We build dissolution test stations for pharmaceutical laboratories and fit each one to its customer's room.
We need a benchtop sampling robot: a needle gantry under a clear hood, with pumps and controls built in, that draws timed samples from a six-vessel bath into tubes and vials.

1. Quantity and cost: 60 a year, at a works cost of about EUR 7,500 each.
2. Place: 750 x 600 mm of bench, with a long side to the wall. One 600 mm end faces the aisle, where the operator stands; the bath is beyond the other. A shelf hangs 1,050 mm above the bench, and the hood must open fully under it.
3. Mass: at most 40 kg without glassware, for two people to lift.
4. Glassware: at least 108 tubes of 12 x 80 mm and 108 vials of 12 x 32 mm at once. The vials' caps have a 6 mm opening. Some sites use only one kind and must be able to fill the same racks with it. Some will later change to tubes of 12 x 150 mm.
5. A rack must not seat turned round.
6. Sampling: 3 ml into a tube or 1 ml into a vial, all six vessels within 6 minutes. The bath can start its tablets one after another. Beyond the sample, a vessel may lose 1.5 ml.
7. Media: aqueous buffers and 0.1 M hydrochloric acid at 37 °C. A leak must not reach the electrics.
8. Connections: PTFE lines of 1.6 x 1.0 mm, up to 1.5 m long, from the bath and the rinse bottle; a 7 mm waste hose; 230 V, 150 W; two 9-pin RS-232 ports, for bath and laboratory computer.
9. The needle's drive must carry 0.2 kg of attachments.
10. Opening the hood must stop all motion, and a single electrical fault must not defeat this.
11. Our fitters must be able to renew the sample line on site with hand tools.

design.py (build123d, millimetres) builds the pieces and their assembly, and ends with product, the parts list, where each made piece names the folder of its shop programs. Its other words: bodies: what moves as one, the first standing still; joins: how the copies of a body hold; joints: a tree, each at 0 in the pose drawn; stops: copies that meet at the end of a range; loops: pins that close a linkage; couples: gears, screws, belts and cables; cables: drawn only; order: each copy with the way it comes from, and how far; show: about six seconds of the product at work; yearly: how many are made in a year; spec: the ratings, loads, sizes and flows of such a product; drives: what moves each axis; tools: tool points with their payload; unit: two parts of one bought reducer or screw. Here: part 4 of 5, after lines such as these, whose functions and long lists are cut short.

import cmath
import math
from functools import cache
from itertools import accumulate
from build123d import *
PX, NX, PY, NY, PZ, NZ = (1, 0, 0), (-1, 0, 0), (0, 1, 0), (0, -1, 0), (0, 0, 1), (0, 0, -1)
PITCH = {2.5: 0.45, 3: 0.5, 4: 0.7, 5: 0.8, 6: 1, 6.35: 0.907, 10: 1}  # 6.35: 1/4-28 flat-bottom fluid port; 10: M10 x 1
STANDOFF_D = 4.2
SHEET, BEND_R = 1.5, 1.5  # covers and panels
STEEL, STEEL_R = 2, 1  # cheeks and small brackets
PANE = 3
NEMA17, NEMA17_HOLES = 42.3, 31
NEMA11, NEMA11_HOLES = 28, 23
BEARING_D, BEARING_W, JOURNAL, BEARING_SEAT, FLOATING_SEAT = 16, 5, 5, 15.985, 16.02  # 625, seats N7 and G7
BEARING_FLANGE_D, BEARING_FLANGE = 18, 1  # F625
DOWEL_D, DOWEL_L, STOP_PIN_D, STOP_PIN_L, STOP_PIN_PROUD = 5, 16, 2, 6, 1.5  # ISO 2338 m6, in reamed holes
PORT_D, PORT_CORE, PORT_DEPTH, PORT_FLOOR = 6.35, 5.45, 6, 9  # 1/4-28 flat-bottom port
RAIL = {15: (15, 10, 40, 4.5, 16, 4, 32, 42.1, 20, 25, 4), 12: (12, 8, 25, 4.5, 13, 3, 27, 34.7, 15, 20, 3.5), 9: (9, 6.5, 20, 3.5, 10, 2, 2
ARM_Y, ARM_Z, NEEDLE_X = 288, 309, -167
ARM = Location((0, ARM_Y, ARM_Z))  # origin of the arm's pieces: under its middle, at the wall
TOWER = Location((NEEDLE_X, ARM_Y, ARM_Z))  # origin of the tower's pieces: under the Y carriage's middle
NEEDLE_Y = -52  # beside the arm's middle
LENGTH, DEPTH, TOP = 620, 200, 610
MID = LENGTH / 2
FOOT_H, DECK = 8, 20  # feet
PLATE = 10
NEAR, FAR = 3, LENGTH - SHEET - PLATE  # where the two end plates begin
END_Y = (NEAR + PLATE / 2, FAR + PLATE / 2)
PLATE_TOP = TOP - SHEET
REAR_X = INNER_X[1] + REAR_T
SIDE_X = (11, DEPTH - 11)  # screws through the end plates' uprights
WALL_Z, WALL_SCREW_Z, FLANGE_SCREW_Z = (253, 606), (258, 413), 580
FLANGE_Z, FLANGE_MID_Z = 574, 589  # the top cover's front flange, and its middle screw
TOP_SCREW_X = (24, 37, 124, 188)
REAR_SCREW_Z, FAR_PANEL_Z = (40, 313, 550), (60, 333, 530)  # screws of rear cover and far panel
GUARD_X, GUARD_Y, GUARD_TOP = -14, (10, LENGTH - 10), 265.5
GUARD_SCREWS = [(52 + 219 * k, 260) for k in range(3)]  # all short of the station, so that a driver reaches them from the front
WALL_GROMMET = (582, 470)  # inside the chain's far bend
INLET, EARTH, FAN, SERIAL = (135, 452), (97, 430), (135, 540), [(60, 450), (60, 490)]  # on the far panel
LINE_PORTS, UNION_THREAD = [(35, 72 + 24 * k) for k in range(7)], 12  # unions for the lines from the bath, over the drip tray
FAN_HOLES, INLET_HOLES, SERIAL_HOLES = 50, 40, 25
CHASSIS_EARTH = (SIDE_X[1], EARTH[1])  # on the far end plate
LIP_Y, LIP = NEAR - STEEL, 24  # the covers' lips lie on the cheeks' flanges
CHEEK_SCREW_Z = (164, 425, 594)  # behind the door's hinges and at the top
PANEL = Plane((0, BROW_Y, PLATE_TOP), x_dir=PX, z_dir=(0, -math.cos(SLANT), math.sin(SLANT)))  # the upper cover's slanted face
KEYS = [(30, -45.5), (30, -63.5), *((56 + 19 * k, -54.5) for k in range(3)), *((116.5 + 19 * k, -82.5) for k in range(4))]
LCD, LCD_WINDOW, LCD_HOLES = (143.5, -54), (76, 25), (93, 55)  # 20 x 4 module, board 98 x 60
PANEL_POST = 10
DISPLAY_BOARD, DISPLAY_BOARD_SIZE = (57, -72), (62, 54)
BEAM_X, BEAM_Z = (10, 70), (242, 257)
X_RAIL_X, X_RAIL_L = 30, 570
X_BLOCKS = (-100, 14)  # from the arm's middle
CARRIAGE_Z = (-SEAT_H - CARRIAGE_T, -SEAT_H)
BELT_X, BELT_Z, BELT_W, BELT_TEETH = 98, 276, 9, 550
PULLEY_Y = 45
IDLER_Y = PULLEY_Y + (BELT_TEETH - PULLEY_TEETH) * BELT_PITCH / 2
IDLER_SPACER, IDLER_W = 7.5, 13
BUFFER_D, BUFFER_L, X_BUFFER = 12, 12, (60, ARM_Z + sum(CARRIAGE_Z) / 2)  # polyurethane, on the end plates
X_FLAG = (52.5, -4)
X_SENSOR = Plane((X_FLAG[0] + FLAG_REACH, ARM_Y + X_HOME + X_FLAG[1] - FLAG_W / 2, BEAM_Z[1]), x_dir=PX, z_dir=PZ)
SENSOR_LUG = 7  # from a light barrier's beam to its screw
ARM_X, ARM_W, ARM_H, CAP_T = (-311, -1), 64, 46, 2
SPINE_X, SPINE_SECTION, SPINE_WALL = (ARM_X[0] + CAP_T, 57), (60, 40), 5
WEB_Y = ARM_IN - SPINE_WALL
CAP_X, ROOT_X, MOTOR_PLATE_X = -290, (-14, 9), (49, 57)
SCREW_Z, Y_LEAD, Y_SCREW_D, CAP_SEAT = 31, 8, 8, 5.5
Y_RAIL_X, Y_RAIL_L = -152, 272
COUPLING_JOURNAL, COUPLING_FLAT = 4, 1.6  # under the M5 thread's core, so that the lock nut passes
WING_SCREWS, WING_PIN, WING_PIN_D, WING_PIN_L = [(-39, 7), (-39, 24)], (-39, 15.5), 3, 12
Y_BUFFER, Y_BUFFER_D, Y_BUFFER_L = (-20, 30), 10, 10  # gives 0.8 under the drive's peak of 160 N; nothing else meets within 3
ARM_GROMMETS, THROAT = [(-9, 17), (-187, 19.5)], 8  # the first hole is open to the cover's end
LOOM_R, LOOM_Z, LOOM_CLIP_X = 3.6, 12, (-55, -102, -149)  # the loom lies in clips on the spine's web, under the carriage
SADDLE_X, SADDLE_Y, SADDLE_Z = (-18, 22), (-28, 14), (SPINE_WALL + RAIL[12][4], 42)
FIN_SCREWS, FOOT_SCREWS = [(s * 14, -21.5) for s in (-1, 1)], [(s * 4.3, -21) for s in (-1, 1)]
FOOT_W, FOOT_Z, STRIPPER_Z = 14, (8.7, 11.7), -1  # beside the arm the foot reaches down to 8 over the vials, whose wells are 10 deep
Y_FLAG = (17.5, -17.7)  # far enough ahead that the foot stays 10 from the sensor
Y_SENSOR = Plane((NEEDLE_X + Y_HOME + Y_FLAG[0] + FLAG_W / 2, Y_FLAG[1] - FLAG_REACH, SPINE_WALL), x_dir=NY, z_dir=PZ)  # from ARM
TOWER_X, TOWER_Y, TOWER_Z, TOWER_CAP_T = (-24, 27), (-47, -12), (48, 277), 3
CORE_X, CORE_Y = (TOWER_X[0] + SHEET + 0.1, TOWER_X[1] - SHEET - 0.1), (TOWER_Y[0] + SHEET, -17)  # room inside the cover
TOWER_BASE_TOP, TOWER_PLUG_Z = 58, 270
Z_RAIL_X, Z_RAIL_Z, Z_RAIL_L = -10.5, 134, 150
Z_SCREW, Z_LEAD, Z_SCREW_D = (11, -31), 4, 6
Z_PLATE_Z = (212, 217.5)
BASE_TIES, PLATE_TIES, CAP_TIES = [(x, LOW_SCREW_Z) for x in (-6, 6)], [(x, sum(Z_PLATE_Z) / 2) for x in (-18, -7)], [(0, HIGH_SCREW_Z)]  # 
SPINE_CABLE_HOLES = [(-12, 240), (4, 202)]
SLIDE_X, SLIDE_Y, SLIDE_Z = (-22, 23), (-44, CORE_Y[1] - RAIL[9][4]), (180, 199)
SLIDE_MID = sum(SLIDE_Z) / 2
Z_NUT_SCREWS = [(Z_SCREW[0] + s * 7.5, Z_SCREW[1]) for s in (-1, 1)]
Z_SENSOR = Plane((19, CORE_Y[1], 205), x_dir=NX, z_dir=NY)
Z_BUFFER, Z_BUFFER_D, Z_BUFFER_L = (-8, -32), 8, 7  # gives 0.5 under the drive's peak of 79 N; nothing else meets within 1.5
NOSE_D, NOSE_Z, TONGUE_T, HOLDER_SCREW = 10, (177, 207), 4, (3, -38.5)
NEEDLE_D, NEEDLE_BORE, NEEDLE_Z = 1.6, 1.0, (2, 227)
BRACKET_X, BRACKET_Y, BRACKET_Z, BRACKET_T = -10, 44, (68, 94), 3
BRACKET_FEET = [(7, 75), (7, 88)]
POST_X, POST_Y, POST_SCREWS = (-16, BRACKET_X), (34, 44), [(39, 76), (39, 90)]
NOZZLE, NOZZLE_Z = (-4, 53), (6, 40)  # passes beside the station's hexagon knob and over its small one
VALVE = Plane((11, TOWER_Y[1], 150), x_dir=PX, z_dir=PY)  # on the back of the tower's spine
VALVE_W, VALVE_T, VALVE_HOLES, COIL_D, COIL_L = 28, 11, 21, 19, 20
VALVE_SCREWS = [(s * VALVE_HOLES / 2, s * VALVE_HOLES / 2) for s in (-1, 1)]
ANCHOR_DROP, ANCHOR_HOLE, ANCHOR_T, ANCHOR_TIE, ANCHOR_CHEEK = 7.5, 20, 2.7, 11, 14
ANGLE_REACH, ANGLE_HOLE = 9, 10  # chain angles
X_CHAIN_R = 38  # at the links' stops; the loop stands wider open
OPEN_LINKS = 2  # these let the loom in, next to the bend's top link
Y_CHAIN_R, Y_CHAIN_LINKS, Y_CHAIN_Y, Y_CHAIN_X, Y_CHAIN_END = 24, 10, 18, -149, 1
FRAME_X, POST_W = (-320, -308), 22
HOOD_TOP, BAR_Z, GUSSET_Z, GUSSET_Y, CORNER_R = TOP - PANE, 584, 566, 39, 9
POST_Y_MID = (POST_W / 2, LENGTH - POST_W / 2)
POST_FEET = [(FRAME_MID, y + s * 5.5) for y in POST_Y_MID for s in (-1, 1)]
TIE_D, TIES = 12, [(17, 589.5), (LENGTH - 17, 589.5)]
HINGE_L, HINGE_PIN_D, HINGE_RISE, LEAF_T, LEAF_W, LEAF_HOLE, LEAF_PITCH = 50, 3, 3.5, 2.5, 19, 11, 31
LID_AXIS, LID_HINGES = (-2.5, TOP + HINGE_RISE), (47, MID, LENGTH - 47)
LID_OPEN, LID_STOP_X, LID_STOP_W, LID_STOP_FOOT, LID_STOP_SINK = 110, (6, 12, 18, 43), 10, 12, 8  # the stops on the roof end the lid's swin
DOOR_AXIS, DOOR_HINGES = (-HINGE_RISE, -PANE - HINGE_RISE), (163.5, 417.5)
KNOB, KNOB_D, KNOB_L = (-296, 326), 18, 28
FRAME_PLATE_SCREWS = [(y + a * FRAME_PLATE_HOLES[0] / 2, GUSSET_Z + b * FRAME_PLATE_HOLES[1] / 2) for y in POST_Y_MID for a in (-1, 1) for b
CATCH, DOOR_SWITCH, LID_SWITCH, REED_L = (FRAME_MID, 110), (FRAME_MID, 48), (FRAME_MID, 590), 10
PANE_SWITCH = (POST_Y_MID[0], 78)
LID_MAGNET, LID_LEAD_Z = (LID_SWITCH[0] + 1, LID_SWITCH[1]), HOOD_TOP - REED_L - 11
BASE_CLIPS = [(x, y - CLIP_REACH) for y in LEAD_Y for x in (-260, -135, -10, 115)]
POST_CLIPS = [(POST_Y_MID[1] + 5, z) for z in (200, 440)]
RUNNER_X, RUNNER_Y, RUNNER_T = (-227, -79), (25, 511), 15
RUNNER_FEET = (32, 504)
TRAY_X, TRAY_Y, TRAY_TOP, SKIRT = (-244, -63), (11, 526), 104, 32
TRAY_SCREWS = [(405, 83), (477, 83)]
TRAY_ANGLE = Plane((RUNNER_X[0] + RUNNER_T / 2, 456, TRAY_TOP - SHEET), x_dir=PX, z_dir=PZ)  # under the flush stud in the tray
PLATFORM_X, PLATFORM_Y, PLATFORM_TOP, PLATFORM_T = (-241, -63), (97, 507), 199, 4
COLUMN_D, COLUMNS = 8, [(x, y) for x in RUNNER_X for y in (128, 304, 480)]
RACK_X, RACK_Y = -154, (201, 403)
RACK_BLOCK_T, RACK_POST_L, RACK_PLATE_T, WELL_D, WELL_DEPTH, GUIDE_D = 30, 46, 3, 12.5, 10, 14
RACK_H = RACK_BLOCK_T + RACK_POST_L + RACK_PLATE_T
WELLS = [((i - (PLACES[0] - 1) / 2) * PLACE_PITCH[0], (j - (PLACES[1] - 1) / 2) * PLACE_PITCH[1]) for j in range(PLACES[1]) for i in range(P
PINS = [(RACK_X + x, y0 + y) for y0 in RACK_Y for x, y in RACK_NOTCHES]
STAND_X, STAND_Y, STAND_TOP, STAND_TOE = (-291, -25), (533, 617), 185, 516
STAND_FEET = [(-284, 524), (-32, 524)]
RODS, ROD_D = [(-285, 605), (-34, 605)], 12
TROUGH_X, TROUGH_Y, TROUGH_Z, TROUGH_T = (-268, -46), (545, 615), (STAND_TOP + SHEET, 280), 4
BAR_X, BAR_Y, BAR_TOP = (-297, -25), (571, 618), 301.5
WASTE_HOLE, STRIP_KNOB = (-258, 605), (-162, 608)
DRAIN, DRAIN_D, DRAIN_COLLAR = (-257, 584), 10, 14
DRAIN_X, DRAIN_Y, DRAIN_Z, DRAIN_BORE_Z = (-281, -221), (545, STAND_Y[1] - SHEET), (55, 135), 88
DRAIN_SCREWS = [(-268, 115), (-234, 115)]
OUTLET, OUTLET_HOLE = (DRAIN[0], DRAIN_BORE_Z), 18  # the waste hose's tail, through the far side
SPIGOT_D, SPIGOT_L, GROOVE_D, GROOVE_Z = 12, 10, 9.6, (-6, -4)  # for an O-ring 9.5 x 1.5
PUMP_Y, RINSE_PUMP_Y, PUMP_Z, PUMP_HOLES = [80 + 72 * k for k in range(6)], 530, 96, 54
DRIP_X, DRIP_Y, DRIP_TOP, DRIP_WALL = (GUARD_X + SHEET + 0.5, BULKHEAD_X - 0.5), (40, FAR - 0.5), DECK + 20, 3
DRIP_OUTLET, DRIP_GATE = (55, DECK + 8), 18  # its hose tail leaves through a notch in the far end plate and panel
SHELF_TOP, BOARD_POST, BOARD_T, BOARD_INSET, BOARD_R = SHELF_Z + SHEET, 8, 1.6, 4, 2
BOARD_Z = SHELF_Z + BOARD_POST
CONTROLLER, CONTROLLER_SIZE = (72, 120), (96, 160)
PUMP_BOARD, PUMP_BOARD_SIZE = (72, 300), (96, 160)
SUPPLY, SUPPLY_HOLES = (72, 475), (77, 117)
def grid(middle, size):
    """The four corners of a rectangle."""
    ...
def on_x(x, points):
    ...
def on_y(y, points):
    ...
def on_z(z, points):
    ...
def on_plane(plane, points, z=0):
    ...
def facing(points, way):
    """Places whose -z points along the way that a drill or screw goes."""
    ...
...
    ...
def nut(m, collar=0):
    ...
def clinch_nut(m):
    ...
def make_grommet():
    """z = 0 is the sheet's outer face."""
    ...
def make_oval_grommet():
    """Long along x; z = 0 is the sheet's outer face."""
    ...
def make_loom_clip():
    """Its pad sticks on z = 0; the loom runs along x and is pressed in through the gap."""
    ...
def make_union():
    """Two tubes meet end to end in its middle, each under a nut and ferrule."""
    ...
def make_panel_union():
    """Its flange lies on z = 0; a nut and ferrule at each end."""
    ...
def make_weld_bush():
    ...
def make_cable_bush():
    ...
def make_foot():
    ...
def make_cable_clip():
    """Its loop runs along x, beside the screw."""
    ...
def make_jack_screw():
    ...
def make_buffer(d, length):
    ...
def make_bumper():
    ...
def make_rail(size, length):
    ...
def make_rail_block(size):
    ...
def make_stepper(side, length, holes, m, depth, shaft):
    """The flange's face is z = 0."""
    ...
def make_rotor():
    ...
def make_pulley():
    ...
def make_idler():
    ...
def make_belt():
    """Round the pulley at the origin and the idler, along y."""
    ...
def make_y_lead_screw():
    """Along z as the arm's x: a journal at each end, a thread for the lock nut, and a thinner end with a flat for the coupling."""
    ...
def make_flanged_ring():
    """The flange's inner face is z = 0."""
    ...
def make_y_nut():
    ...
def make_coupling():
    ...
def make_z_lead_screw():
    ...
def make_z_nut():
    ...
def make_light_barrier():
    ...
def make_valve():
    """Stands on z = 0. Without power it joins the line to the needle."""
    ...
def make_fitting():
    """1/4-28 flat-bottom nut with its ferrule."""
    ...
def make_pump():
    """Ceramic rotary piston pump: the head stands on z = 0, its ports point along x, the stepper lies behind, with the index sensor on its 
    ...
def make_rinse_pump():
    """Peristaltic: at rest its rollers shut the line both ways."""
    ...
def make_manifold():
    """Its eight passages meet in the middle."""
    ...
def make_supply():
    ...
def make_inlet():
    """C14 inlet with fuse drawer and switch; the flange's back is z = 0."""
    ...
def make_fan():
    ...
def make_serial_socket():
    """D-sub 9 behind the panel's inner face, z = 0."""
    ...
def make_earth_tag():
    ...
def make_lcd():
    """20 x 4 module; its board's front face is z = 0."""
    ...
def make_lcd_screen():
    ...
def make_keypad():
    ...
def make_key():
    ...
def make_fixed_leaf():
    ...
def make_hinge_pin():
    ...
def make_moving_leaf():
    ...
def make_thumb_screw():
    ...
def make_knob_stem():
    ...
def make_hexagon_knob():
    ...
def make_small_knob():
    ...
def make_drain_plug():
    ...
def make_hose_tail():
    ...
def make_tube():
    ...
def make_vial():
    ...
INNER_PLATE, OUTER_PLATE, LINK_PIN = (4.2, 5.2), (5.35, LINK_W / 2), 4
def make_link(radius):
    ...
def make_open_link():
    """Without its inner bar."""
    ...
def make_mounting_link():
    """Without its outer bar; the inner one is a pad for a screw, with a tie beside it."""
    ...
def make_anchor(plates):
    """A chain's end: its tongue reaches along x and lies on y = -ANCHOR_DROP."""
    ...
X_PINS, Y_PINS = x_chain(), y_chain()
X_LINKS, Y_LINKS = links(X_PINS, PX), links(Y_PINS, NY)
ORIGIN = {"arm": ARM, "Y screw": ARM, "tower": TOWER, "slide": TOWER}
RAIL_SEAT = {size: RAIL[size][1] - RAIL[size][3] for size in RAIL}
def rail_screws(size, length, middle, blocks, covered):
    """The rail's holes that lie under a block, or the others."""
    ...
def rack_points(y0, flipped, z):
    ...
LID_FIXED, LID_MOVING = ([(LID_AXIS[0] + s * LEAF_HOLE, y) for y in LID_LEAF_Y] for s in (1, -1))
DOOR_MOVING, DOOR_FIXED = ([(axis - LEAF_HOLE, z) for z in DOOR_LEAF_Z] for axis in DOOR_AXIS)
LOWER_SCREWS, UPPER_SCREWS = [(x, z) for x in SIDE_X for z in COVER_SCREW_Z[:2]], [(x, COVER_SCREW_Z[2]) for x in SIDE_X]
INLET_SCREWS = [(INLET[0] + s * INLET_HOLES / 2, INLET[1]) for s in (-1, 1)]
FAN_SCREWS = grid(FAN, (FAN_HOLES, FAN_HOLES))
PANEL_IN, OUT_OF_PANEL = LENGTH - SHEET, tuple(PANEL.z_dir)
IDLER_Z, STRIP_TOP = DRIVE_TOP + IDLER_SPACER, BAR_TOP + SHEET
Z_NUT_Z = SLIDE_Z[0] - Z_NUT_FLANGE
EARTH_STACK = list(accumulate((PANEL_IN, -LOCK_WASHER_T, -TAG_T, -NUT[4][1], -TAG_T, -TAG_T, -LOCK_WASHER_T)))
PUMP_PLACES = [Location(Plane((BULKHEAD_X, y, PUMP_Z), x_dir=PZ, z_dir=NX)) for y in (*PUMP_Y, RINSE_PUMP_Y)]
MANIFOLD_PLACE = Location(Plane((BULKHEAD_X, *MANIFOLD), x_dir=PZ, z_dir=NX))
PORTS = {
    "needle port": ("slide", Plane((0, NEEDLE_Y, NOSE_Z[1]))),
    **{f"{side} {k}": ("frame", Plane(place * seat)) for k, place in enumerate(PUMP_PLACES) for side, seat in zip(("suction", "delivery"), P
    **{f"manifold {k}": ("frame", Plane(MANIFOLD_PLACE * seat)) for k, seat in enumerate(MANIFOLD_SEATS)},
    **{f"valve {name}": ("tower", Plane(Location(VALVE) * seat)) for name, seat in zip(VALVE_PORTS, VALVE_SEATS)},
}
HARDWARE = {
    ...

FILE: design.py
    "hinge nuts": ("Clinch nut M4", "frame", on_x(STEEL, DOOR_FIXED), NX),
    "cheeks": ("Button screw M4x8", "frame", [(x, LIP_Y, z) for x in SIDE_X for z in CHEEK_SCREW_Z], PY),
    "lower cover nuts": ("Clinch nut M4", "frame", on_y(LIP_Y - SHEET, LOWER_SCREWS), PY),
    "upper cover nuts": ("Clinch nut M4", "frame", on_y(LIP_Y - SHEET, UPPER_SCREWS), PY),
    "panel posts": ("Weld bush", "frame", on_plane(PANEL, PANEL_POSTS), OUT_OF_PANEL),
    "display": ("Button screw M2.5x6", "frame", on_plane(PANEL, PANEL_POSTS, -PANEL_POST - BOARD_T), OUT_OF_PANEL),
    "lower cover front": ("Button screw M4x16", "frame", on_y(NEAR + PLATE, LOWER_SCREWS[:2]), NY),
    "lower cover rear": ("Button screw M4x16", "frame", on_y(NEAR + PLATE, LOWER_SCREWS[2:]), NY),
    "upper cover front": ("Button screw M4x16", "frame", on_y(NEAR + PLATE, UPPER_SCREWS[:1]), NY),
    "upper cover rear": ("Button screw M4x16", "frame", on_y(NEAR + PLATE, UPPER_SCREWS[1:]), NY),
    "inlet nuts": ("Clinch nut M3", "frame", on_y(PANEL_IN, INLET_SCREWS), PY),
    "inlet": ("Countersunk screw M3x8", "frame", on_y(LENGTH + INLET_T, INLET_SCREWS), NY),
    "serial": ("Jack screw", "frame", [(x + s * SERIAL_HOLES / 2, LENGTH, z) for x, z in SERIAL for s in (-1, 1)], NY),
    "fan": ("Button screw M4x30", "frame", on_y(LENGTH, FAN_SCREWS), NY),
    "fan nuts": ("Nut M4", "frame", on_y(PANEL_IN - FAN_T, FAN_SCREWS), PY),
    "earth": ("Button screw M4x16", "frame", on_y(LENGTH, [EARTH]), NY),
    "first earth washer": ("Lock washer", "frame", on_y(EARTH_STACK[0], [EARTH]), PY),
    "first earth nut": ("Nut M4", "frame", on_y(EARTH_STACK[2], [EARTH]), PY),
    "second earth washer": ("Lock washer", "frame", on_y(EARTH_STACK[5], [EARTH]), PY),
    "second earth nut": ("Nut M4", "frame", on_y(EARTH_STACK[6], [EARTH]), PY),
    "line ports": ("Panel union", "frame", on_y(LENGTH, LINE_PORTS), NY),
    "line port nuts": ("Thin nut M10x1", "frame", on_y(PANEL_IN, LINE_PORTS), PY),
    "far panel": ("Button screw M3x6", "frame", [(SIDE_X[1], LENGTH, z) for z in FAR_PANEL_Z], NY),
    "wall nuts": ("Clinch nut M3", "frame", on_x(SHEET, WALL_NUTS), NX),
    "guard posts": ("Standoff M3x14", "frame", on_x(SHEET, GUARD_SCREWS), PX),
    "X angle nut": ("Clinch nut M3", "frame", on_plane(X_ANGLE, [(ANGLE_REACH, 0)], -STEEL), tuple(X_ANGLE.z_dir)),
    "tail angle nut": ("Clinch nut M3", "frame", on_plane(TAIL_ANGLE, [(ANGLE_REACH, 0)]), PY),
    "Y angle nut": ("Clinch nut M3", "tower", on_plane(Y_ANGLE, [(ANGLE_REACH, 0)], -STEEL), PZ),
    "X angle": ("Button screw M3x6", "frame", [X_ANGLE_SCREW], PX),
    "tail angle": ("Countersunk screw M3x8", "frame", [TAIL_SCREW], PX),
    "wall": ("Button screw M3x6", "frame", [(0, y, z) for y in END_Y for z in WALL_SCREW_Z], PX),
    "guard": ("Button screw M3x6", "frame", on_x(GUARD_X, GUARD_SCREWS), PX),
    "tower base": ("Cap screw M4x12", "tower", on_z(TOWER_BASE_TOP - 4, FIN_SCREWS), NZ),
    "Z rail": ("Cap screw M3x8", "tower", [(Z_RAIL_X, CORE_Y[1] - RAIL_SEAT[9], z) for z in rail_screws(9, Z_RAIL_L, Z_RAIL_Z, [SLIDE_MID], False)], PY),
    "Z rail under block": ("Cap screw M3x8", "tower", [(Z_RAIL_X, CORE_Y[1] - RAIL_SEAT[9], z) for z in rail_screws(9, Z_RAIL_L, Z_RAIL_Z, [SLIDE_MID], True)], PY),
    "cable bushes": ("Cable bush", "tower", on_y(TOWER_Y[1], SPINE_CABLE_HOLES), NY),
    "Z sensor": ("Button screw M3x6", "tower", on_plane(Z_SENSOR, [(0, SENSOR_LUG)], SENSOR_T), PY),
    "Z block": ("Cap screw M3x16", "slide", on_y(SLIDE_Y[0] + 3.5, Z_BLOCK_SCREWS), PY),
    "holder": ("Button screw M3x8", "slide", on_z(SLIDE_Z[1] + TONGUE_T, [HOLDER_SCREW]), NZ),
    "Z motor": ("Button screw M2.5x8", "tower", on_z(Z_PLATE_Z[0], grid(Z_SCREW, (NEMA11_HOLES, NEMA11_HOLES))), PZ),
    "upper bumper": ("Bumper", "tower", on_z(Z_PLATE_Z[0], [Z_BUFFER]), NZ),
    "lower bumper": ("Bumper", "tower", on_z(TOWER_BASE_TOP, [Z_BUFFER]), PZ),
    "plate ties": ("Countersunk screw M3x12", "tower", on_y(TOWER_Y[1], PLATE_TIES), NY),
    "Z nut": ("Button screw M2.5x8", "slide", on_z(Z_NUT_Z, Z_NUT_SCREWS), PZ),
    "cap tie": ("Countersunk screw M3x12", "tower", on_y(TOWER_Y[1], CAP_TIES), NY),
    "base ties": ("Countersunk screw M3x12", "tower", on_y(TOWER_Y[1], BASE_TIES), NY),
    "tower cover front": ("Button screw M3x6", "tower", on_y(TOWER_Y[0], TOWER_FRONT_SCREWS), PY),
    "tower cover side": ("Button screw M3x6", "tower", on_x(TOWER_X[0], TOWER_SIDE_SCREWS), PX),
    "nozzle post": ("Button screw M3x10", "tower", on_x(POST_X[0], POST_SCREWS), PX),
    "valve": ("Cap screw M3x16", "tower", on_plane(VALVE, VALVE_SCREWS, VALVE_T), NY),
    **{name: ("Fitting", body, [tuple(mouth.origin)], tuple(-mouth.z_dir)) for name, (body, mouth) in PORTS.items()},
    "tower angle": ("Button screw M3x6", "tower", on_plane(Y_ANGLE, [(STEEL, 0)], -ANGLE_HOLE), PX),
    "tower bracket": ("Button screw M3x8", "tower", on_y(TOWER_Y[1] + BRACKET_T, BRACKET_FEET), NY),
    "needle union": ("Union", "slide", [(0, NEEDLE_Y, NEEDLE_Z[1])], NZ),
    "nozzle union": ("Union", "tower", [(*NOZZLE, NOZZLE_Z[1])], NZ),
    "X chain tail": ("Button screw M3x8", "frame", on_plane(TAIL_ANGLE, [(ANGLE_REACH, 0)], -STEEL - ANCHOR_T), NY),
    "X chain wall": ("Button screw M3x8", "frame", on_plane(X_ANGLE, [(ANGLE_REACH, 0)], ANCHOR_T), tuple(-X_ANGLE.z_dir)),
    "X chain arm": ("Button screw M3x8", "arm", on_z(ARM_H + ANCHOR_T, [X_ANCHOR_SCREW]), NZ),
    "Y chain arm": ("Button screw M3x6", "arm", on_z(ARM_H + ANCHOR_T, [Y_ANCHOR_SCREW]), NZ),
    "Y chain tower": ("Button screw M3x8", "tower", on_plane(Y_ANGLE, [(ANGLE_REACH, 0)], ANCHOR_T), NZ),
    "station rods": ("Cap screw M5x16", "frame", on_z(STAND_TOP - 2 * SHEET, RODS), PZ),
    "drain block": ("Button screw M4x12", "frame", on_y(STAND_Y[1], DRAIN_SCREWS), NY),
    "drain plug": ("Drain plug", "frame", [(DRAIN_X[0], DRAIN[1], DRAIN_BORE_Z)], PX),
    "hose tail": ("Hose tail", "frame", on_y(DRAIN_Y[1], [OUTLET]), NY),
    "drip outlet": ("Hose tail", "frame", on_y(DRIP_Y[1], [DRIP_OUTLET]), NY),
    "station bar": ("Cap screw M5x20", "frame", on_z(BAR_TOP - 13.5, RODS[1:]), NZ),
    "small knob": ("Small knob", "frame", on_z(STRIP_TOP, [STRIP_KNOB]), NZ),
    "stand": ("Button screw M4x12", "frame", on_z(DECK + SHEET, STAND_FEET), NZ),
    "column studs": ("Stud M4x20", "frame", on_z(TRAY_TOP + 9.25, COLUMNS), NZ),
    "tray pins": ("Locating pin", "frame", on_z(TRAY_TOP, PINS), NZ),
    "tray pin screws": ("Button screw M3x6", "frame", on_z(TRAY_TOP - SHEET, PINS), PZ),
    "tray spacers": ("Tray spacer", "frame", on_x(TRAY_X[0] + SHEET, TRAY_SCREWS), NX),
    "tray stud": ("Clinch stud", "frame", [TRAY_STUD], PZ),
    "tray angle": ("Button screw M3x10", "frame", [TRAY_ANGLE_SCREW], NX),
    "tray nut": ("Nut M4", "frame", on_plane(TRAY_ANGLE, [(ANGLE_REACH, 0)], -STEEL), PZ),
    "tray": ("Button screw M3x16", "frame", on_x(TRAY_X[0], TRAY_SCREWS), PX),
    "columns": ("Column", "frame", on_z(TRAY_TOP, COLUMNS), NZ),
    "platform pins": ("Locating pin", "frame", on_z(PLATFORM_TOP, PINS), NZ),
    "platform pin screws": ("Button screw M3x8", "frame", on_z(PLATFORM_TOP - PLATFORM_T, PINS), PZ),
    "platform": ("Countersunk screw M4x12", "frame", on_z(PLATFORM_TOP, COLUMNS), NZ),
    "runners": ("Countersunk screw M4x25", "frame", on_z(FOOT_H, [(x, y) for x in RUNNER_X for y in RUNNER_FEET]), PZ),
    "vial rack posts": ("Rack post", "frame", rack_points(RACK_Y[0], True, RACK_BLOCK_T), PZ),
    "vial rack block": ("Cap screw M3x16", "frame", rack_points(RACK_Y[0], True, 20), NZ),
    "vial rack plate": ("Countersunk screw M3x10", "frame", rack_points(RACK_Y[0], True, RACK_H), PZ),
    "tube rack posts": ("Rack post", "frame", rack_points(RACK_Y[1], False, RACK_BLOCK_T), NZ),
    "tube rack block": ("Cap screw M3x16", "frame", rack_points(RACK_Y[1], False, 20), PZ),
    "tube rack plate": ("Countersunk screw M3x10", "frame", rack_points(RACK_Y[1], False, RACK_H), NZ),
    "vials": ("Vial", "frame", [(RACK_X + x, RACK_Y[0] + y, PLATFORM_TOP + RACK_H - WELL_DEPTH) for x, y in WELLS], NZ),
    "tubes": ("Tube", "frame", [(RACK_X + x, RACK_Y[1] + y, PLATFORM_TOP + RACK_BLOCK_T - WELL_DEPTH) for x, y in WELLS], NZ),
    "rear cover": ("Button screw M3x6", "frame", [(REAR_X, y, z) for y in END_Y for z in REAR_SCREW_Z], NX),
    "top cover nuts": ("Clinch nut M4", "frame", on_z(PLATE_TOP, LID_FIXED), PZ),
    "tie studs": ("Clinch stud", "frame", on_x(0, TIES), PX),
    "top near": ("Button screw M3x8", "frame", [(x, END_Y[0], TOP) for x in TOP_SCREW_X[2:]], NZ),
    "top far": ("Button screw M3x6", "frame", [(x, END_Y[1], TOP) for x in TOP_SCREW_X[2:]], NZ),
    "near lid stop": ("Cap screw M3x12", "frame", [(x, END_Y[0], TOP + LID_STOP_FOOT - LID_STOP_SINK) for x in TOP_SCREW_X[:2]], NZ),
    "far lid stop": ("Cap screw M3x10", "frame", [(x, END_Y[1], TOP + LID_STOP_FOOT - LID_STOP_SINK) for x in TOP_SCREW_X[:2]], NZ),
    "top flange": ("Button screw M3x8", "frame", on_x(-SHEET, [(y, FLANGE_SCREW_Z) for y in END_Y] + [(MID, FLANGE_MID_Z)]), PX),
    "tie rods": ("Tie rod", "frame", on_x(FRAME_X[1], TIES), NX),
    "frame plates": ("Button screw M3x8", "frame", on_x(FRAME_X[1] + STEEL, FRAME_PLATE_SCREWS), NX),
    "post clips": ("Button screw M3x8", "frame", on_x(FRAME_X[1] + CLIP_T, POST_CLIPS), NX),
    "door switch": ("Reed switch", "frame", on_y(REED_L, [DOOR_SWITCH]), PY),
    "lid switch": ("Reed switch", "frame", on_z(HOOD_TOP - REED_L, [LID_SWITCH]), NZ),
    "pane switch": ("Reed switch", "frame", on_x(FRAME_X[0] + REED_L, [PANE_SWITCH]), PX),
    "pane magnet": ("Magnet", "frame", on_x(FRAME_X[0], [PANE_SWITCH]), PX),
    "post magnet": ("Magnet", "frame", on_y(3, [CATCH]), PY),
    "posts": ("Countersunk screw M4x25", "frame", on_z(FOOT_H, POST_FEET), PZ),
    "ties": ("Countersunk screw M5x25", "frame", on_x(FRAME_X[0], TIES), PX),
    "end pane": ("Button screw M3x10", "frame", on_y(LENGTH + PANE, END_PANE_SCREWS), NY),
    "front pane": ("Thumb screw", "frame", on_x(FRAME_X[0] - PANE, THUMB_SCREWS), PX),
    "door magnet": ("Magnet", "door", on_y(0, [CATCH, DOOR_SWITCH]), PY),
    "door knob": ("Button screw M4x10", "door", on_y(0, [KNOB]), NY),
    "door leaves": ("Countersunk screw M4x10", "door", on_y(-PANE - LEAF_T, DOOR_MOVING), PY),
    "door washers": ("Washer M4", "door", on_y(0, DOOR_MOVING), NY),
    "door nuts": ("Nut M4", "door", on_y(WASHER_T, DOOR_MOVING), NY),
    "door hinges": ("Countersunk screw M4x8", "frame", on_x(-LEAF_T, DOOR_FIXED), PX),
    "lid magnet": ("Magnet", "lid", on_z(HOOD_TOP, [LID_MAGNET]), NZ),
    "lid leaves": ("Countersunk screw M4x10", "lid", on_z(TOP + LEAF_T, LID_MOVING), NZ),
    "lid washers": ("Washer M4", "lid", on_z(HOOD_TOP, LID_MOVING), PZ),
    "lid nuts": ("Nut M4", "lid", on_z(HOOD_TOP - WASHER_T, LID_MOVING), PZ),
    "lid hinges": ("Countersunk screw M4x6", "frame", on_z(TOP + LEAF_T, LID_FIXED), NZ),
}
SEATS, COPIES = {}, {}
for use, (piece, body, points, way) in HARDWARE.items():
    seats = SEATS.setdefault(piece, [])
    COPIES[use] = [f"{piece}-{len(seats) + k + 1}" for k in range(len(points))]
    seats += [ORIGIN.get(body, Location()) * seat for seat in facing(points, way)]


def at(origin, x_dir=PX, z_dir=PZ):
    return Location(Plane(origin, x_dir=x_dir, z_dir=z_dir))


def anchor_at(origin, tongue, up):
    return at(origin, tongue, Vector(tongue).cross(Vector(up)))


ROOT_BEARINGS = [ARM * at((x, 0, SCREW_Z), PZ, way) for x, way in zip(ROOT_X, (PX, NX))]
CAP_BEARING = ARM * at((CAP_X, 0, SCREW_Z), PZ, NX)
EARTH_TAGS = [at((EARTH[0], EARTH_STACK[k], EARTH[1]), PX, NY) * Rotation(0, 0, turn) for k, turn in ((1, 0), (3, 55), (4, -55))] + [at((CHASSIS_EARTH[0], FAR - LOCK_WASHER_T, CHASSIS_EARTH[1]), PX, NY)]
HINGE_PLACES = [at((*DOOR_AXIS, z), NY, NZ) for z in DOOR_HINGES] + [at((LID_AXIS[0], y, LID_AXIS[1]), PX, NY) for y in LID_HINGES]
NEEDLE_TIP = (NEEDLE_X, ARM_Y + NEEDLE_Y, ARM_Z + NEEDLE_Z[0])

if __name__ == "__main__":
    rack_block, rack_plate, runner, angle, flag = make_rack_block(), make_rack_plate(), make_runner(), make_chain_angle(), make_home_flag()
    column, locating_pin, rack_post, tie_rod, station_rod = make_column(), make_locating_pin(), make_rack_post(), make_tie_rod(), make_station_rod()
    trough_end, frame_plate, lid_stop = make_trough_end(), make_frame_plate(), make_lid_stop()
    vial_rack, tube_rack = at((RACK_X, RACK_Y[0], PLATFORM_TOP + RACK_H), NX, NZ), at((RACK_X, RACK_Y[1], PLATFORM_TOP))
    assembly = Compound(children=[
        Location() * make_base(),  # Base-1
        Location() * make_near_end_plate(),  # Near end plate-1
        Location() * make_far_end_plate(),  # Far end plate-1
        Location() * make_x_beam(),  # X beam-1
        Location() * make_wall(),  # Wall-1
        Location() * make_top_cover(),  # Top cover-1
        Location() * make_rear_cover(),  # Rear cover-1
        Location() * make_far_panel(),  # Far panel-1
        Location() * make_guard(),  # Guard-1
        Location() * make_front_cheek(),  # Front cheek-1
        Location() * make_rear_cheek(),  # Rear cheek-1
        Location() * make_upper_cover(),  # Upper cover-1
        Location() * make_lower_cover(),  # Lower cover-1
        Location(PANEL) * make_keypad(),  # Keypad-1
        *[Location(PANEL) * Location(key) * make_key() for key in KEYS],  # Key
        Location(PANEL) * Location((*LCD, -PANEL_POST)) * make_lcd(),  # Display-1
        Location(PANEL) * Location((*LCD, -PANEL_POST)) * make_lcd_screen(),  # Screen-1
        Location(PANEL) * at((*DISPLAY_BOARD, -PANEL_POST), NX, NZ) * make_display_board(),  # Display board-1
        Location() * make_bulkhead(),  # Bulkhead-1
        Location() * make_drip_tray(),  # Drip tray-1
        *[place * make_pump() for place in PUMP_PLACES[:-1]],  # Pump
        PUMP_PLACES[-1] * make_rinse_pump(),  # Rinse pump-1
        MANIFOLD_PLACE * make_manifold(),  # Manifold-1
        Location() * make_shelf(),  # Shelf-1
        Location() * make_shield(),  # Shield-1
        Location((*CONTROLLER, BOARD_Z)) * make_controller_board(),  # Controller board-1
        Location((*PUMP_BOARD, BOARD_Z)) * make_pump_board(),  # Pump board-1
        Location((*SUPPLY, SHELF_TOP)) * make_supply(),  # Power supply-1
        at((INLET[0], LENGTH, INLET[1]), NX, PY) * make_inlet(),  # Mains inlet-1
        *[place * make_earth_tag() for place in EARTH_TAGS],  # Earth tag
        at((FAN[0], PANEL_IN, FAN[1]), PX, NY) * make_fan(),  # Fan-1
        *[at((x, PANEL_IN, z), PX, NY) * make_serial_socket() for x, z in SERIAL],  # Serial socket
        at((X_RAIL_X, MID, BEAM_Z[1]), PY) * make_rail(15, X_RAIL_L),  # X rail-1
        *[at((X_RAIL_X, ARM_Y + y, BEAM_Z[1]), PY) * make_rail_block(15) for y in X_BLOCKS],  # X block
        Location((0, PULLEY_Y, BEAM_Z[1])) * make_x_motor_plate(),  # X motor plate-1
        Location((BELT_X, PULLEY_Y, BEAM_Z[1])) * make_stepper(NEMA17, X_MOTOR_L, NEMA17_HOLES, 3, 4.5, SHAFT_D),  # X motor-1
        Location((BELT_X, PULLEY_Y, BEAM_Z[1])) * make_rotor(),  # X rotor-1
        Location((BELT_X, PULLEY_Y, PULLEY_Z)) * make_pulley(),  # Pulley-1
        Location((0, IDLER_Y, BEAM_Z[1])) * make_idler_plate(),  # Idler plate-1
        Location((BELT_X, IDLER_Y, IDLER_Z)) * make_idler(),  # Idler-1
        Location((BELT_X, IDLER_Y, IDLER_Z)) * sleeve(5, 8, IDLER_W),  # Idler hub-1
        Location((BELT_X, PULLEY_Y, BELT_Z - BELT_W / 2)) * make_belt(),  # Belt-1
        Location(X_SENSOR) * make_light_barrier(),  # Home sensor-1
        ARM * Location(Y_SENSOR) * make_light_barrier(),  # Home sensor-2
        TOWER * Location(Z_SENSOR) * make_light_barrier(),  # Home sensor-3
        ARM * at((*X_FLAG, CARRIAGE_Z[0]), PX, NZ) * flag,  # Home flag-1
        TOWER * at((*Y_FLAG, SADDLE_Z[0]), NY, NZ) * flag,  # Home flag-2
        ARM * make_x_carriage(),  # X carriage-1
        ARM * make_arm_seat(),  # Arm seat-1
        ARM * make_carriage_block(),  # Carriage block-1
        ARM * make_belt_bracket(),  # Belt bracket-1
        ARM * make_belt_clamp(),  # Belt clamp-1
        ARM * make_arm_spine(),  # Arm spine-1
        ARM * make_root_block(),  # Root block-1
        ARM * make_y_motor_plate(),  # Y motor plate-1
        ARM * make_arm_cap(),  # Arm cap-1
        ARM * make_arm_cover(),  # Arm cover-1
        ARM * Location((Y_RAIL_X, 0, SPINE_WALL)) * make_rail(12, Y_RAIL_L),  # Y rail-1
        TOWER * Location((0, 0, SPINE_WALL)) * make_rail_block(12),  # Y block-1
        ARM * at((MOTOR_PLATE_X[1], 0, SCREW_Z), PY, NX) * make_stepper(NEMA17, Y_MOTOR_L, NEMA17_HOLES, 3, 4.5, SHAFT_D),  # Y motor-1
        ARM * at((MOTOR_PLATE_X[1], 0, SCREW_Z), PZ, NX) * make_rotor(),  # Y rotor-1
        ARM * at((COUPLING_X, 0, SCREW_Z), PZ, PX) * make_coupling(),  # Coupling-1
        ARM * at((0, 0, SCREW_Z), PZ, PX) * make_y_lead_screw(),  # Y lead screw-1
        TOWER * at((SADDLE_X[0], 0, SCREW_Z), PZ, NX) * make_y_nut(),  # Y nut-1
        *[place * make_flanged_ring() for place in ROOT_BEARINGS],  # Root outer ring
        *[place * Location((0, 0, -BEARING_FLANGE)) * sleeve(JOURNAL, 8.5, BEARING_W) for place in ROOT_BEARINGS],  # Root inner ring
        CAP_BEARING * sleeve(9.1, BEARING_D, BEARING_W),  # Outer ring-1
        CAP_BEARING * sleeve(JOURNAL, 8.5, BEARING_W),  # Inner ring-1
        TOWER * make_y_carriage(),  # Y carriage-1
        TOWER * make_guide_foot(),  # Guide foot-1
        TOWER * Location((0, NEEDLE_Y, FOOT_Z[1])) * make_guide_bush(),  # Guide bush-1
        TOWER * make_tower_base(),  # Tower base-1
        TOWER * make_tower_spine(),  # Tower spine-1
        TOWER * make_z_motor_plate(),  # Z motor plate-1
        TOWER * make_tower_cap(),  # Tower cap-1
        TOWER * make_tower_cover(),  # Tower cover-1
        TOWER * at((Z_RAIL_X, CORE_Y[1], Z_RAIL_Z), PZ, NY) * make_rail(9, Z_RAIL_L),  # Z rail-1
        TOWER * at((Z_RAIL_X, CORE_Y[1], SLIDE_MID), PZ, NY) * make_rail_block(9),  # Z block-1
        TOWER * at((*Z_SCREW, Z_PLATE_Z[1]), NX, NZ) * make_stepper(NEMA11, Z_MOTOR_L, NEMA11_HOLES, 2.5, 3, Z_SCREW_D),  # Z motor-1
        TOWER * at((*Z_SCREW, Z_PLATE_Z[1]), NX, NZ) * make_z_lead_screw(),  # Z lead screw-1
        TOWER * at((*Z_SCREW, SLIDE_Z[0]), PX, NZ) * make_z_nut(),  # Z nut-1
        TOWER * make_z_slide(),  # Z slide-1
        TOWER * make_needle_holder(),  # Needle holder-1
        *[seat * make_fitting() for seat in SEATS["Fitting"]],  # Fitting
        Location(NEEDLE_TIP) * make_needle(),  # Needle-1
        TOWER * make_tower_bracket(),  # Tower bracket-1
        TOWER * make_nozzle_post(),  # Nozzle post-1
        TOWER * Location((*NOZZLE, NOZZLE_Z[0])) * make_nozzle(),  # Nozzle-1
        TOWER * Location(VALVE) * make_valve(),  # Valve-1
        Location(X_ANGLE) * angle,  # Chain angle-1
        TOWER * Location(Y_ANGLE) * angle,  # Chain angle-2
        Location(TAIL_ANGLE) * make_tail_angle(),  # Tail angle-1
        Location() * make_chain_guide(),  # Chain guide-1
        *[Location(link) * make_mounting_link() for link in MOUNTS],  # Mounting link
        *[Location(link) * make_open_link() for link in TAIL[-OPEN_LINKS:]],  # Open link
        anchor_at(Y_PINS[0], NX, PZ) * make_anchor(OUTER_PLATE),  # Eye anchor-1
        anchor_at(X_PINS[-1], PY, PZ) * make_anchor(INNER_PLATE),  # Pin anchor-1
        anchor_at(Y_PINS[-1], NX, PZ) * make_anchor(INNER_PLATE),  # Pin anchor-2
        *[Location(link) * make_link(X_CHAIN_R) for link in X_LINKS + TAIL[:-OPEN_LINKS]],  # Link
        *[Location(link) * make_link(Y_CHAIN_R) for link in Y_LINKS],  # Arm link
        Location() * make_near_post(),  # Near post-1
        Location() * make_far_post(),  # Far post-1
        Location() * make_top_bar(),  # Top bar-1
        *[at((FRAME_X[1], y, GUSSET_Z), PY, PX) * frame_plate for y in POST_Y_MID],  # Frame plate
        *[place * make_cable_clip() for place in [at(p) for p in on_z(FOOT_H - CLIP_T, BASE_CLIPS)] + [at(p, PZ, PX) for p in on_x(FRAME_X[1], POST_CLIPS)]],  # Cable clip
        *[seat * tie_rod for seat in SEATS["Tie rod"]],  # Tie rod
        Location() * make_lid(),  # Lid-1
        *[Location((0, y, 0)) * lid_stop for y in END_Y],  # Lid stop
        Location() * make_front_pane(),  # Front pane-1
        Location() * make_end_pane(),  # End pane-1
        Location() * make_door(),  # Door-1
        at((KNOB[0], -PANE, KNOB[1]), PX, NY) * make_door_knob(),  # Door knob-1
        *[place * make_fixed_leaf() for place in HINGE_PLACES],  # Fixed leaf
        *[place * make_hinge_pin() for place in HINGE_PLACES],  # Hinge pin
        *[place * make_moving_leaf() for place in [at((*DOOR_AXIS, z), NX, PZ) for z in DOOR_HINGES] + [at((LID_AXIS[0], y, LID_AXIS[1]), NX, PY) for y in LID_HINGES]],  # Moving leaf
        *[Location((x, 0, 0)) * runner for x in RUNNER_X],  # Runner
        Location() * make_tray(),  # Tray-1
        Location(TRAY_ANGLE) * angle,  # Tray angle-1
        *[seat * column for seat in SEATS["Column"]],  # Column
        Location() * make_platform(),  # Platform-1
        *[seat * locating_pin for seat in SEATS["Locating pin"]],  # Locating pin
        *[rack * rack_block for rack in (vial_rack, tube_rack)],  # Rack block
        *[rack * Location((0, 0, RACK_H - RACK_PLATE_T)) * rack_plate for rack in (vial_rack, tube_rack)],  # Rack plate
        *[seat * rack_post for seat in SEATS["Rack post"]],  # Rack post
        *[seat * make_vial() for seat in SEATS["Vial"]],  # Vial
        *[seat * make_tube() for seat in SEATS["Tube"]],  # Tube
        Location() * make_stand(),  # Stand-1
        Location() * make_stand_leg(),  # Stand leg-1
        Location() * make_trough_holder(),  # Trough holder-1
        Location() * make_trough_floor(),  # Trough floor-1
        Location((0, TROUGH_Y[0], 0)) * make_trough_front(),  # Trough front-1
        Location((0, TROUGH_Y[1] - TROUGH_T, 0)) * make_trough_side(),  # Trough side-1
        Location() * make_trough_bay(),  # Trough bay-1
        *[Location((x, 0, 0)) * trough_end for x in (TROUGH_X[0], TROUGH_X[1] - TROUGH_T)],  # Trough end
        *[Location((*rod, TROUGH_Z[0])) * station_rod for rod in RODS],  # Station rod
        Location() * make_station_bar(),  # Station bar-1
        Location() * make_station_strip(),  # Station strip-1
        Location((*RODS[0], STRIP_TOP)) * make_knob_stem(),  # Knob stem-1
        Location((*RODS[0], STRIP_TOP)) * make_hexagon_knob(),  # Hexagon knob-1
        Location() * make_drain_block(),  # Drain block-1
        Location((*DRAIN, DRAIN_Z[1])) * make_drain_pipe(),  # Drain pipe-1
        Location((*DRAIN, DRAIN_Z[1] + sum(GROOVE_Z) / 2)) * Torus(5.5, 0.75),  # O-ring-1
        *[seat * make_drain_plug() for seat in SEATS["Drain plug"]],  # Drain plug
        *[seat * make_hose_tail() for seat in SEATS["Hose tail"]],  # Hose tail
        *[seat * make_small_knob() for seat in SEATS["Small knob"]],  # Small knob
        *[seat * make_thumb_screw() for seat in SEATS["Thumb screw"]],  # Thumb screw
        *[seat * make_foot() for seat in SEATS["Foot"]],  # Foot
        *[seat * make_buffer(BUFFER_D, BUFFER_L) for seat in SEATS["Buffer"]],  # Buffer
        *[seat * make_buffer(Y_BUFFER_D, Y_BUFFER_L) for seat in SEATS["Y buffer"]],  # Y buffer
        *[seat * make_bumper() for seat in SEATS["Bumper"]],  # Bumper
        *[seat * make_grommet() for seat in SEATS["Grommet"]],  # Grommet
        ARM * Location((*ARM_GROMMETS[1], ARM_H)) * make_oval_grommet(),  # Oval grommet-1
        at((0, *WALL_GROMMET), PZ, NX) * make_oval_grommet(),  # Oval grommet-2
        *[ARM * at((x, WEB_Y, LOOM_Z), PX, NY) * make_loom_clip() for x in LOOM_CLIP_X],  # Loom clip
        *[seat * make_panel_union() for seat in SEATS["Panel union"]],  # Panel union
        *[seat * pin(6, REED_L) for seat in SEATS["Reed switch"]],  # Reed switch
        *[seat * make_union() for seat in SEATS["Union"]],  # Union
        *[seat * make_jack_screw() for seat in SEATS["Jack screw"]],  # Jack screw
        *[seat * pin(6, 3) for seat in SEATS["Magnet"]],  # Magnet
        *[seat * pin(DOWEL_D, DOWEL_L) for seat in SEATS["Dowel"]],  # Dowel
        *[seat * pin(STOP_PIN_D, STOP_PIN_L) for seat in SEATS["Stop pin"]],  # Stop pin
        *[seat * pin(WING_PIN_D, WING_PIN_L) for seat in SEATS["Wing pin"]],  # Wing pin
        *[seat * sleeve(JOURNAL + 0.1, 8, RING_SPACER) for seat in SEATS["Ring spacer"]],  # Ring spacer
        *[seat * sleeve(4.3, 8, LOCK_WASHER_T) for seat in SEATS["Lock washer"]],  # Lock washer
        *[seat * sleeve(4.3, 9, WASHER_T) for seat in SEATS["Washer M4"]],  # Washer M4
        *[seat * nut(10) for seat in SEATS["Thin nut M10x1"]],  # Thin nut M10x1
        *[seat * sleeve(5.2, 8, IDLER_SPACER) for seat in SEATS["Idler spacer"]],  # Idler spacer
        *[seat * sleeve(3.2, 6, TRAY_GAP) for seat in SEATS["Tray spacer"]],  # Tray spacer
        *[seat * make_weld_bush() for seat in SEATS["Weld bush"]],  # Weld bush
        *[seat * make_cable_bush() for seat in SEATS["Cable bush"]],  # Cable bush
        *[seat * sleeve(3, STANDOFF_D, BOARD_POST) for seat in SEATS["Standoff M3x8"]],  # Standoff M3x8
        *[seat * sleeve(3, STANDOFF_D, 14) for seat in SEATS["Standoff M3x14"]],  # Standoff M3x14
        *[seat * pin(4, 12) for seat in SEATS["Clinch stud"]],  # Clinch stud
        *[seat * clinch_nut(3) for seat in SEATS["Clinch nut M3"]],  # Clinch nut M3
        *[seat * clinch_nut(4) for seat in SEATS["Clinch nut M4"]],  # Clinch nut M4
        *[seat * nut(4) for seat in SEATS["Nut M4"]],  # Nut M4
        *[seat * nut(5, 1.5) for seat in SEATS["Lock nut"]],  # Lock nut
        *[seat * threaded_rod(4, 20) for seat in SEATS["Stud M4x20"]],  # Stud M4x20
        *[seat * button_screw(2.5, 6) for seat in SEATS["Button screw M2.5x6"]],  # Button screw M2.5x6
        *[seat * button_screw(2.5, 8) for seat in SEATS["Button screw M2.5x8"]],  # Button screw M2.5x8
        *[seat * button_screw(3, 4) for seat in SEATS["Button screw M3x4"]],  # Button screw M3x4
        *[seat * button_screw(3, 6) for seat in SEATS["Button screw M3x6"]],  # Button screw M3x6
        *[seat * button_screw(3, 8) for seat in SEATS["Button screw M3x8"]],  # Button screw M3x8
        *[seat * button_screw(3, 10) for seat in SEATS["Button screw M3x10"]],  # Button screw M3x10
        *[seat * button_screw(3, 16) for seat in SEATS["Button screw M3x16"]],  # Button screw M3x16
        *[seat * button_screw(4, 8) for seat in SEATS["Button screw M4x8"]],  # Button screw M4x8
        *[seat * button_screw(4, 10) for seat in SEATS["Button screw M4x10"]],  # Button screw M4x10
        *[seat * button_screw(4, 12) for seat in SEATS["Button screw M4x12"]],  # Button screw M4x12
        *[seat * button_screw(4, 16) for seat in SEATS["Button screw M4x16"]],  # Button screw M4x16
        *[seat * button_screw(4, 30) for seat in SEATS["Button screw M4x30"]],  # Button screw M4x30
        *[seat * cap_screw(3, 8) for seat in SEATS["Cap screw M3x8"]],  # Cap screw M3x8
        *[seat * cap_screw(3, 10) for seat in SEATS["Cap screw M3x10"]],  # Cap screw M3x10
        *[seat * cap_screw(3, 12) for seat in SEATS["Cap screw M3x12"]],  # Cap screw M3x12
        *[seat * cap_screw(3, 16) for seat in SEATS["Cap screw M3x16"]],  # Cap screw M3x16
        *[seat * cap_screw(3, 20) for seat in SEATS["Cap screw M3x20"]],  # Cap screw M3x20
        *[seat * cap_screw(4, 12) for seat in SEATS["Cap screw M4x12"]],  # Cap screw M4x12
        *[seat * cap_screw(4, 30) for seat in SEATS["Cap screw M4x30"]],  # Cap screw M4x30
        *[seat * cap_screw(5, 16) for seat in SEATS["Cap screw M5x16"]],  # Cap screw M5x16
        *[seat * cap_screw(5, 20) for seat in SEATS["Cap screw M5x20"]],  # Cap screw M5x20
        *[seat * cap_screw(5, 35) for seat in SEATS["Cap screw M5x35"]],  # Cap screw M5x35
        *[seat * countersunk_screw(3, 8) for seat in SEATS["Countersunk screw M3x8"]],  # Countersunk screw M3x8
        *[seat * countersunk_screw(3, 10) for seat in SEATS["Countersunk screw M3x10"]],  # Countersunk screw M3x10
        *[seat * countersunk_screw(3, 12) for seat in SEATS["Countersunk screw M3x12"]],  # Countersunk screw M3x12
        *[seat * countersunk_screw(4, 6) for seat in SEATS["Countersunk screw M4x6"]],  # Countersunk screw M4x6
        *[seat * countersunk_screw(4, 8) for seat in SEATS["Countersunk screw M4x8"]],  # Countersunk screw M4x8
        *[seat * countersunk_screw(4, 10) for seat in SEATS["Countersunk screw M4x10"]],  # Countersunk screw M4x10
        *[seat * countersunk_screw(4, 12) for seat in SEATS["Countersunk screw M4x12"]],  # Countersunk screw M4x12
        *[seat * countersunk_screw(4, 16) for seat in SEATS["Countersunk screw M4x16"]],  # Countersunk screw M4x16
        *[seat * countersunk_screw(4, 25) for seat in SEATS["Countersunk screw M4x25"]],  # Countersunk screw M4x25
        *[seat * countersunk_screw(5, 25) for seat in SEATS["Countersunk screw M5x25"]],  # Countersunk screw M5x25
        *[seat * set_screw(3, 6) for seat in SEATS["Set screw M3x6"]],  # Set screw M3x6
        *[seat * set_screw(4, 6) for seat in SEATS["Set screw M4x6"]],  # Set screw M4x6
    ])


# ================================================================ product
ALLOY, SHEET_ALLOY, ACETAL, STAINLESS = "aluminium 6061-T6", "aluminium 5052-H32", "acetal (POM)", "stainless steel 304"
WHITE, BLACK, ANODISED = "#eeeef2 paint", "black paint", "black anodised"
MADE = {
    ("PP", "white plastic"): ["Base", "Drain block", "Drip tray"],
    ("PP", "black plastic"): ["Runner", "Rack block", "Station bar"],
    (ACETAL, "black plastic"): ["Needle holder", "Lid stop"],
    ("PTFE", "white plastic"): ["Guide bush"],
    (ALLOY, "aluminium"): ["Near end plate", "X motor plate", "Idler plate", "Belt bracket", "Belt clamp", "Arm spine", "Y motor plate", "Tower base", "Tower spine", "Z motor plate", "Z slide", "Column", "Platform", "Rack plate", "Rack post", "Station rod"],
    (ALLOY, ANODISED): ["X carriage", "Arm seat", "Carriage block", "Root block", "Arm cap", "Y carriage", "Guide foot", "Nozzle post", "Near post", "Top bar", "Tie rod"],
    (ALLOY, "#78787e anodised"): ["X beam", "Far end plate", "Far post", "Tower cap"],
    (SHEET_ALLOY, WHITE): ["Wall", "Top cover", "Rear cover", "Upper cover", "Arm cover", "Tower cover", "Tray"],
    (SHEET_ALLOY, "#c9d0d8 paint"): ["Lower cover", "Guard"],
    (SHEET_ALLOY, "#74747e paint"): ["Shelf", "Shield"],
    (SHEET_ALLOY, "aluminium"): ["Bulkhead", "Far panel"],
    (SHEET_ALLOY, BLACK): ["Station strip"],
    ("steel DC01", BLACK): ["Front cheek", "Rear cheek", "Tower bracket", "Chain angle", "Tail angle", "Tray angle", "Frame plate"],
    (STAINLESS, "stainless steel"): ["Stand", "Stand leg", "Home flag"],
    (STAINLESS, "#4a4a4e polished steel"): ["Trough holder"],
    ("stainless steel 303", "stainless steel"): ["Locating pin", "Door knob"],
    ("stainless steel 316", "stainless steel"): ["Needle", "Nozzle"],
    ("acrylic", "clear"): ["Lid", "Front pane", "End pane", "Door", "Chain guide", "Trough floor", "Trough front", "Trough side", "Trough end", "Trough bay", "Drain pipe"],
    ("FR4", "green"): ["Controller board", "Pump board", "Display board"],
}
FOLDERS = {"Tray angle": "chain_angle"}


def thread(d, start, end, male=False, pitch=None):
    return {"male": male, "d": d, "pitch": pitch or PITCH[d], "from": list(start), "to": list(end)}


def tapped(d, points, z):
    return [thread(d, (x, y, z[0]), (x, y, z[1])) for x, y in points]


def stem(d, length, pitch=None):
    return [thread(d, (0, 0, 0), (0, 0, -length), True, pitch)]


def ported(seats):
    return [thread(PORT_D, *([round(c, 3) for c in Plane(seat).from_local_coords((0, 0, -depth))] for depth in (0, PORT_DEPTH))) for seat in seats]


def unit(name, material, finish, grams, threads=(), **more):
    return {"bought": name, "material": material, "finish": finish, "grams": grams, **({"threads": list(threads)} if threads else {}), **more}


def guide(axis, size, length, grams_a_mm, block_grams):
    name = f"profile rail and carriage miniature {size}, standard, {length} long"
    top, depth = RAIL[size][4], RAIL[size][10]
    return {f"{axis} rail": unit(name, "bearing steel", "ground steel", round(grams_a_mm * length)),
            f"{axis} block": unit(name, "bearing steel", "ground steel", block_grams, tapped(3, grid((0, 0), RAIL[size][8:10]), (top, top - depth)))}


X_MOTOR, Y_MOTOR = "NEMA stepper motor 17, 42 x 48, D shaft 5, 0.55 N m, 1.5 A", "NEMA stepper motor 17, 42 x 40, D shaft 5, 0.42 N m, 1.2 A"
Z_MOTOR, Y_SCREW = "lead screw stepper motor 11 x 51, Tr6 x 4, 158 long, 0.12 N m, 0.67 A, with polymer nut", "lead screw Tr8 x 8, 328 long, ends machined, with anti-backlash nut"
IDLER, CHAIN, HINGE = "toothed idler GT2, 20 teeth, 9 mm belt, on two sealed ball bearings", "energy chain 12 x 14, pitch 20", "clear polycarbonate hinge 50 x 38 with steel pin"
DISPLAY, KEYPAD_FILM, HEXAGON_KNOB = "character LCD module 2004, 20 x 4, 98 x 60, 5 V", "membrane keypad, 9 keys, self-adhesive", "hexagon knob 27 with steel sleeve and stud M5 x 35"
FLANGED_BEARING = "flanged ball bearing F625-2RS, 5 x 16 x 5"
NEMA17_THREADS = tapped(3, grid((0, 0), (NEMA17_HOLES, NEMA17_HOLES)), (0, -4.5))
PUMP_THREADS = tapped(3, [(s * PUMP_HOLES / 2, 0) for s in (-1, 1)], (0, 8)) + ported(PUMP_SEATS)
STANDARDS = {"Cap screw": "ISO4762", "Button screw": "ISO7380", "Countersunk screw": "ISO10642", "Set screw": "ISO4026", "Stud": "ROD", "Standoff": "STANDOFF", "Clinch nut": "CLINCH", "Nut": "ISO4032", "Thin nut": "ISO4035", "Washer": "ISO7089"}
BOUGHT = {
    **{name: {"bought": f"{STANDARDS[kind]} {size}", "finish": "stainless steel"} for name in SEATS for kind, _, size in [name.rpartition(" ")] if kind in STANDARDS},
    "Lock nut": {"bought": "ISO7040 M5"},
    "Dowel": {"bought": "ISO2338 5x16"},
    "Stop pin": {"bought": "ISO2338 2x6"},
    "Wing pin": {"bought": "ISO2338 3x12"},
    "Lock washer": unit("serrated lock washer DIN 6798 A 4.3", "stainless spring steel 301", "stainless steel", 0.1),
    "Clinch stud": {"bought": "STUD M4x12"},
    "Magnet": {"bought": "MAGNET 6x3", "finish": BLACK},  # neodymium, epoxy coated

    "O-ring": {"bought": "ORING 9.5x1.5", "material": "rubber EPDM"},
    "Outer ring": {"bought": "BEARING 625"},
    "Inner ring": {"bought": "BEARING 625"},
    "Root outer ring": unit(FLANGED_BEARING, "bearing steel", "ground steel", 4.2),
    "Root inner ring": unit(FLANGED_BEARING, "bearing steel", "ground steel", 1.3),
    **guide("X", 15, X_RAIL_L, 1.06, 59), **guide("Y", 12, Y_RAIL_L, 0.65, 34), **guide("Z", 9, Z_RAIL_L, 0.38, 16),
    "X motor": unit(X_MOTOR, "laminated steel", BLACK, 366, NEMA17_THREADS),
    "X rotor": unit(X_MOTOR, "stainless steel 303", "ground steel", 5),
    "Y motor": unit(Y_MOTOR, "laminated steel", BLACK, 275, NEMA17_THREADS),
    "Y rotor": unit(Y_MOTOR, "stainless steel 303", "ground steel", 5),
    "Z motor": unit(Z_MOTOR, "laminated steel", BLACK, 185, tapped(2.5, grid((0, 0), (NEMA11_HOLES, NEMA11_HOLES)), (0, -3))),
    "Z lead screw": unit(Z_MOTOR, STAINLESS, "rolled steel", 30),
    "Z nut": unit(Z_MOTOR, ACETAL, "black plastic", 2),
    "Y lead screw": unit(Y_SCREW, STAINLESS, "rolled steel", 95, [thread(5, (0, 0, ROOT_X[1] - 0.5), (0, 0, COUPLING_X - 0.5), True)]),
    "Y nut": unit(Y_SCREW, ACETAL, "black plastic", 4),
    "Coupling": unit("flexible beam coupling 19 x 25, bores 4 and 5", ALLOY, "aluminium", 14, [thread(4, (d / 2, 0, z), (9.5, 0, z)) for d, z in zip((COUPLING_JOURNAL, SHAFT_D), COUPLING_SCREWS)]),
    "Pulley": unit("timing pulley GT2, 20 teeth, 9 mm belt, bore 5", ALLOY, "aluminium", 7, [thread(3, (SHAFT_D / 2, 0, PULLEY_HUB / 2), (PULLEY_D / 2, 0, PULLEY_HUB / 2))]),
    "Idler": unit(IDLER, ALLOY, "aluminium", 4),
    "Idler hub": unit(IDLER, "bearing steel", "ground steel", 3),
    "Idler spacer": unit("spacer sleeve 5.2 x 8 x 7.5", ALLOY, "aluminium", 0.6),
    "Ring spacer": unit("ground bearing spacer 5.1 x 8 x 15", "stainless steel 303", "ground steel", 3.5),  # the lock nut clamps both inner rings through it; their journal is g6
    "Tray spacer": unit("spacer sleeve 3.2 x 6 x 8", ALLOY, "aluminium", 0.5),
    "Belt": unit("timing belt round-tooth 2 mm, 9 wide, endless, 1100 long, 550 teeth", "rubber", "black rubber", 13, flexible=True),
    "Link": unit(f"{CHAIN}, bend radius {X_CHAIN_R}, self-supporting, split push-in bars", "PA6-GF30", "#2c2c2e plastic", 1.9),
    "Open link": unit(f"link without inner bar, for {CHAIN}, bend radius {X_CHAIN_R}", "PA6-GF30", "#2c2c2e plastic", 1.7),
    "Mounting link": unit(f"mounting link with screw pad and tie, for {CHAIN}, bend radius {X_CHAIN_R}", "PA6-GF30", "#2c2c2e plastic", 2),
    "Arm link": unit(f"{CHAIN}, bend radius {Y_CHAIN_R}, self-supporting, split push-in bars", "PA6-GF30", "#2c2c2e plastic", 1.9),
    "Eye anchor": unit(f"pivoting end bracket with eyes and tie, for {CHAIN}", "PA6-GF30", "#2c2c2e plastic", 1.7),
    "Pin anchor": unit(f"locking end bracket with pins and tie, for {CHAIN}", "PA6-GF30", "#2c2c2e plastic", 1.8),
    "Home sensor": unit("fork light barrier 5 V, slot 4, open collector", "PC", "black plastic", 1),
    "Reed switch": unit("reed switch 6 x 10, two contacts 24 V 0.5 A, closed by its magnet, with sheathed 4-core lead", "PA6", "white plastic", 1),
    "Buffer": unit("polyurethane buffer 12 x 12, 90 Shore A, with stud M3", "TPU", "black rubber", 2.2, stem(3, 6)),
    "Y buffer": unit("polyurethane buffer 10 x 10, 90 Shore A, with stud M3", "TPU", "black rubber", 1.5, stem(3, 6)),
    "Bumper": unit("self-adhesive polyurethane bumper 8 x 7, 90 Shore A", "TPU", "black rubber", 0.4),
    "Foot": unit("rubber foot 25 x 8 with steel washer", "rubber NR", "black rubber", 5),
    "Grommet": unit("split cable grommet 10 x 7", "rubber", "black rubber", 0.4),
    "Oval grommet": unit("split oval cable grommet 20 x 10", "rubber", "black rubber", 0.8),
    "Loom clip": unit("self-adhesive push-in clip for a 7 mm bundle", "PA6", "black plastic", 0.4),
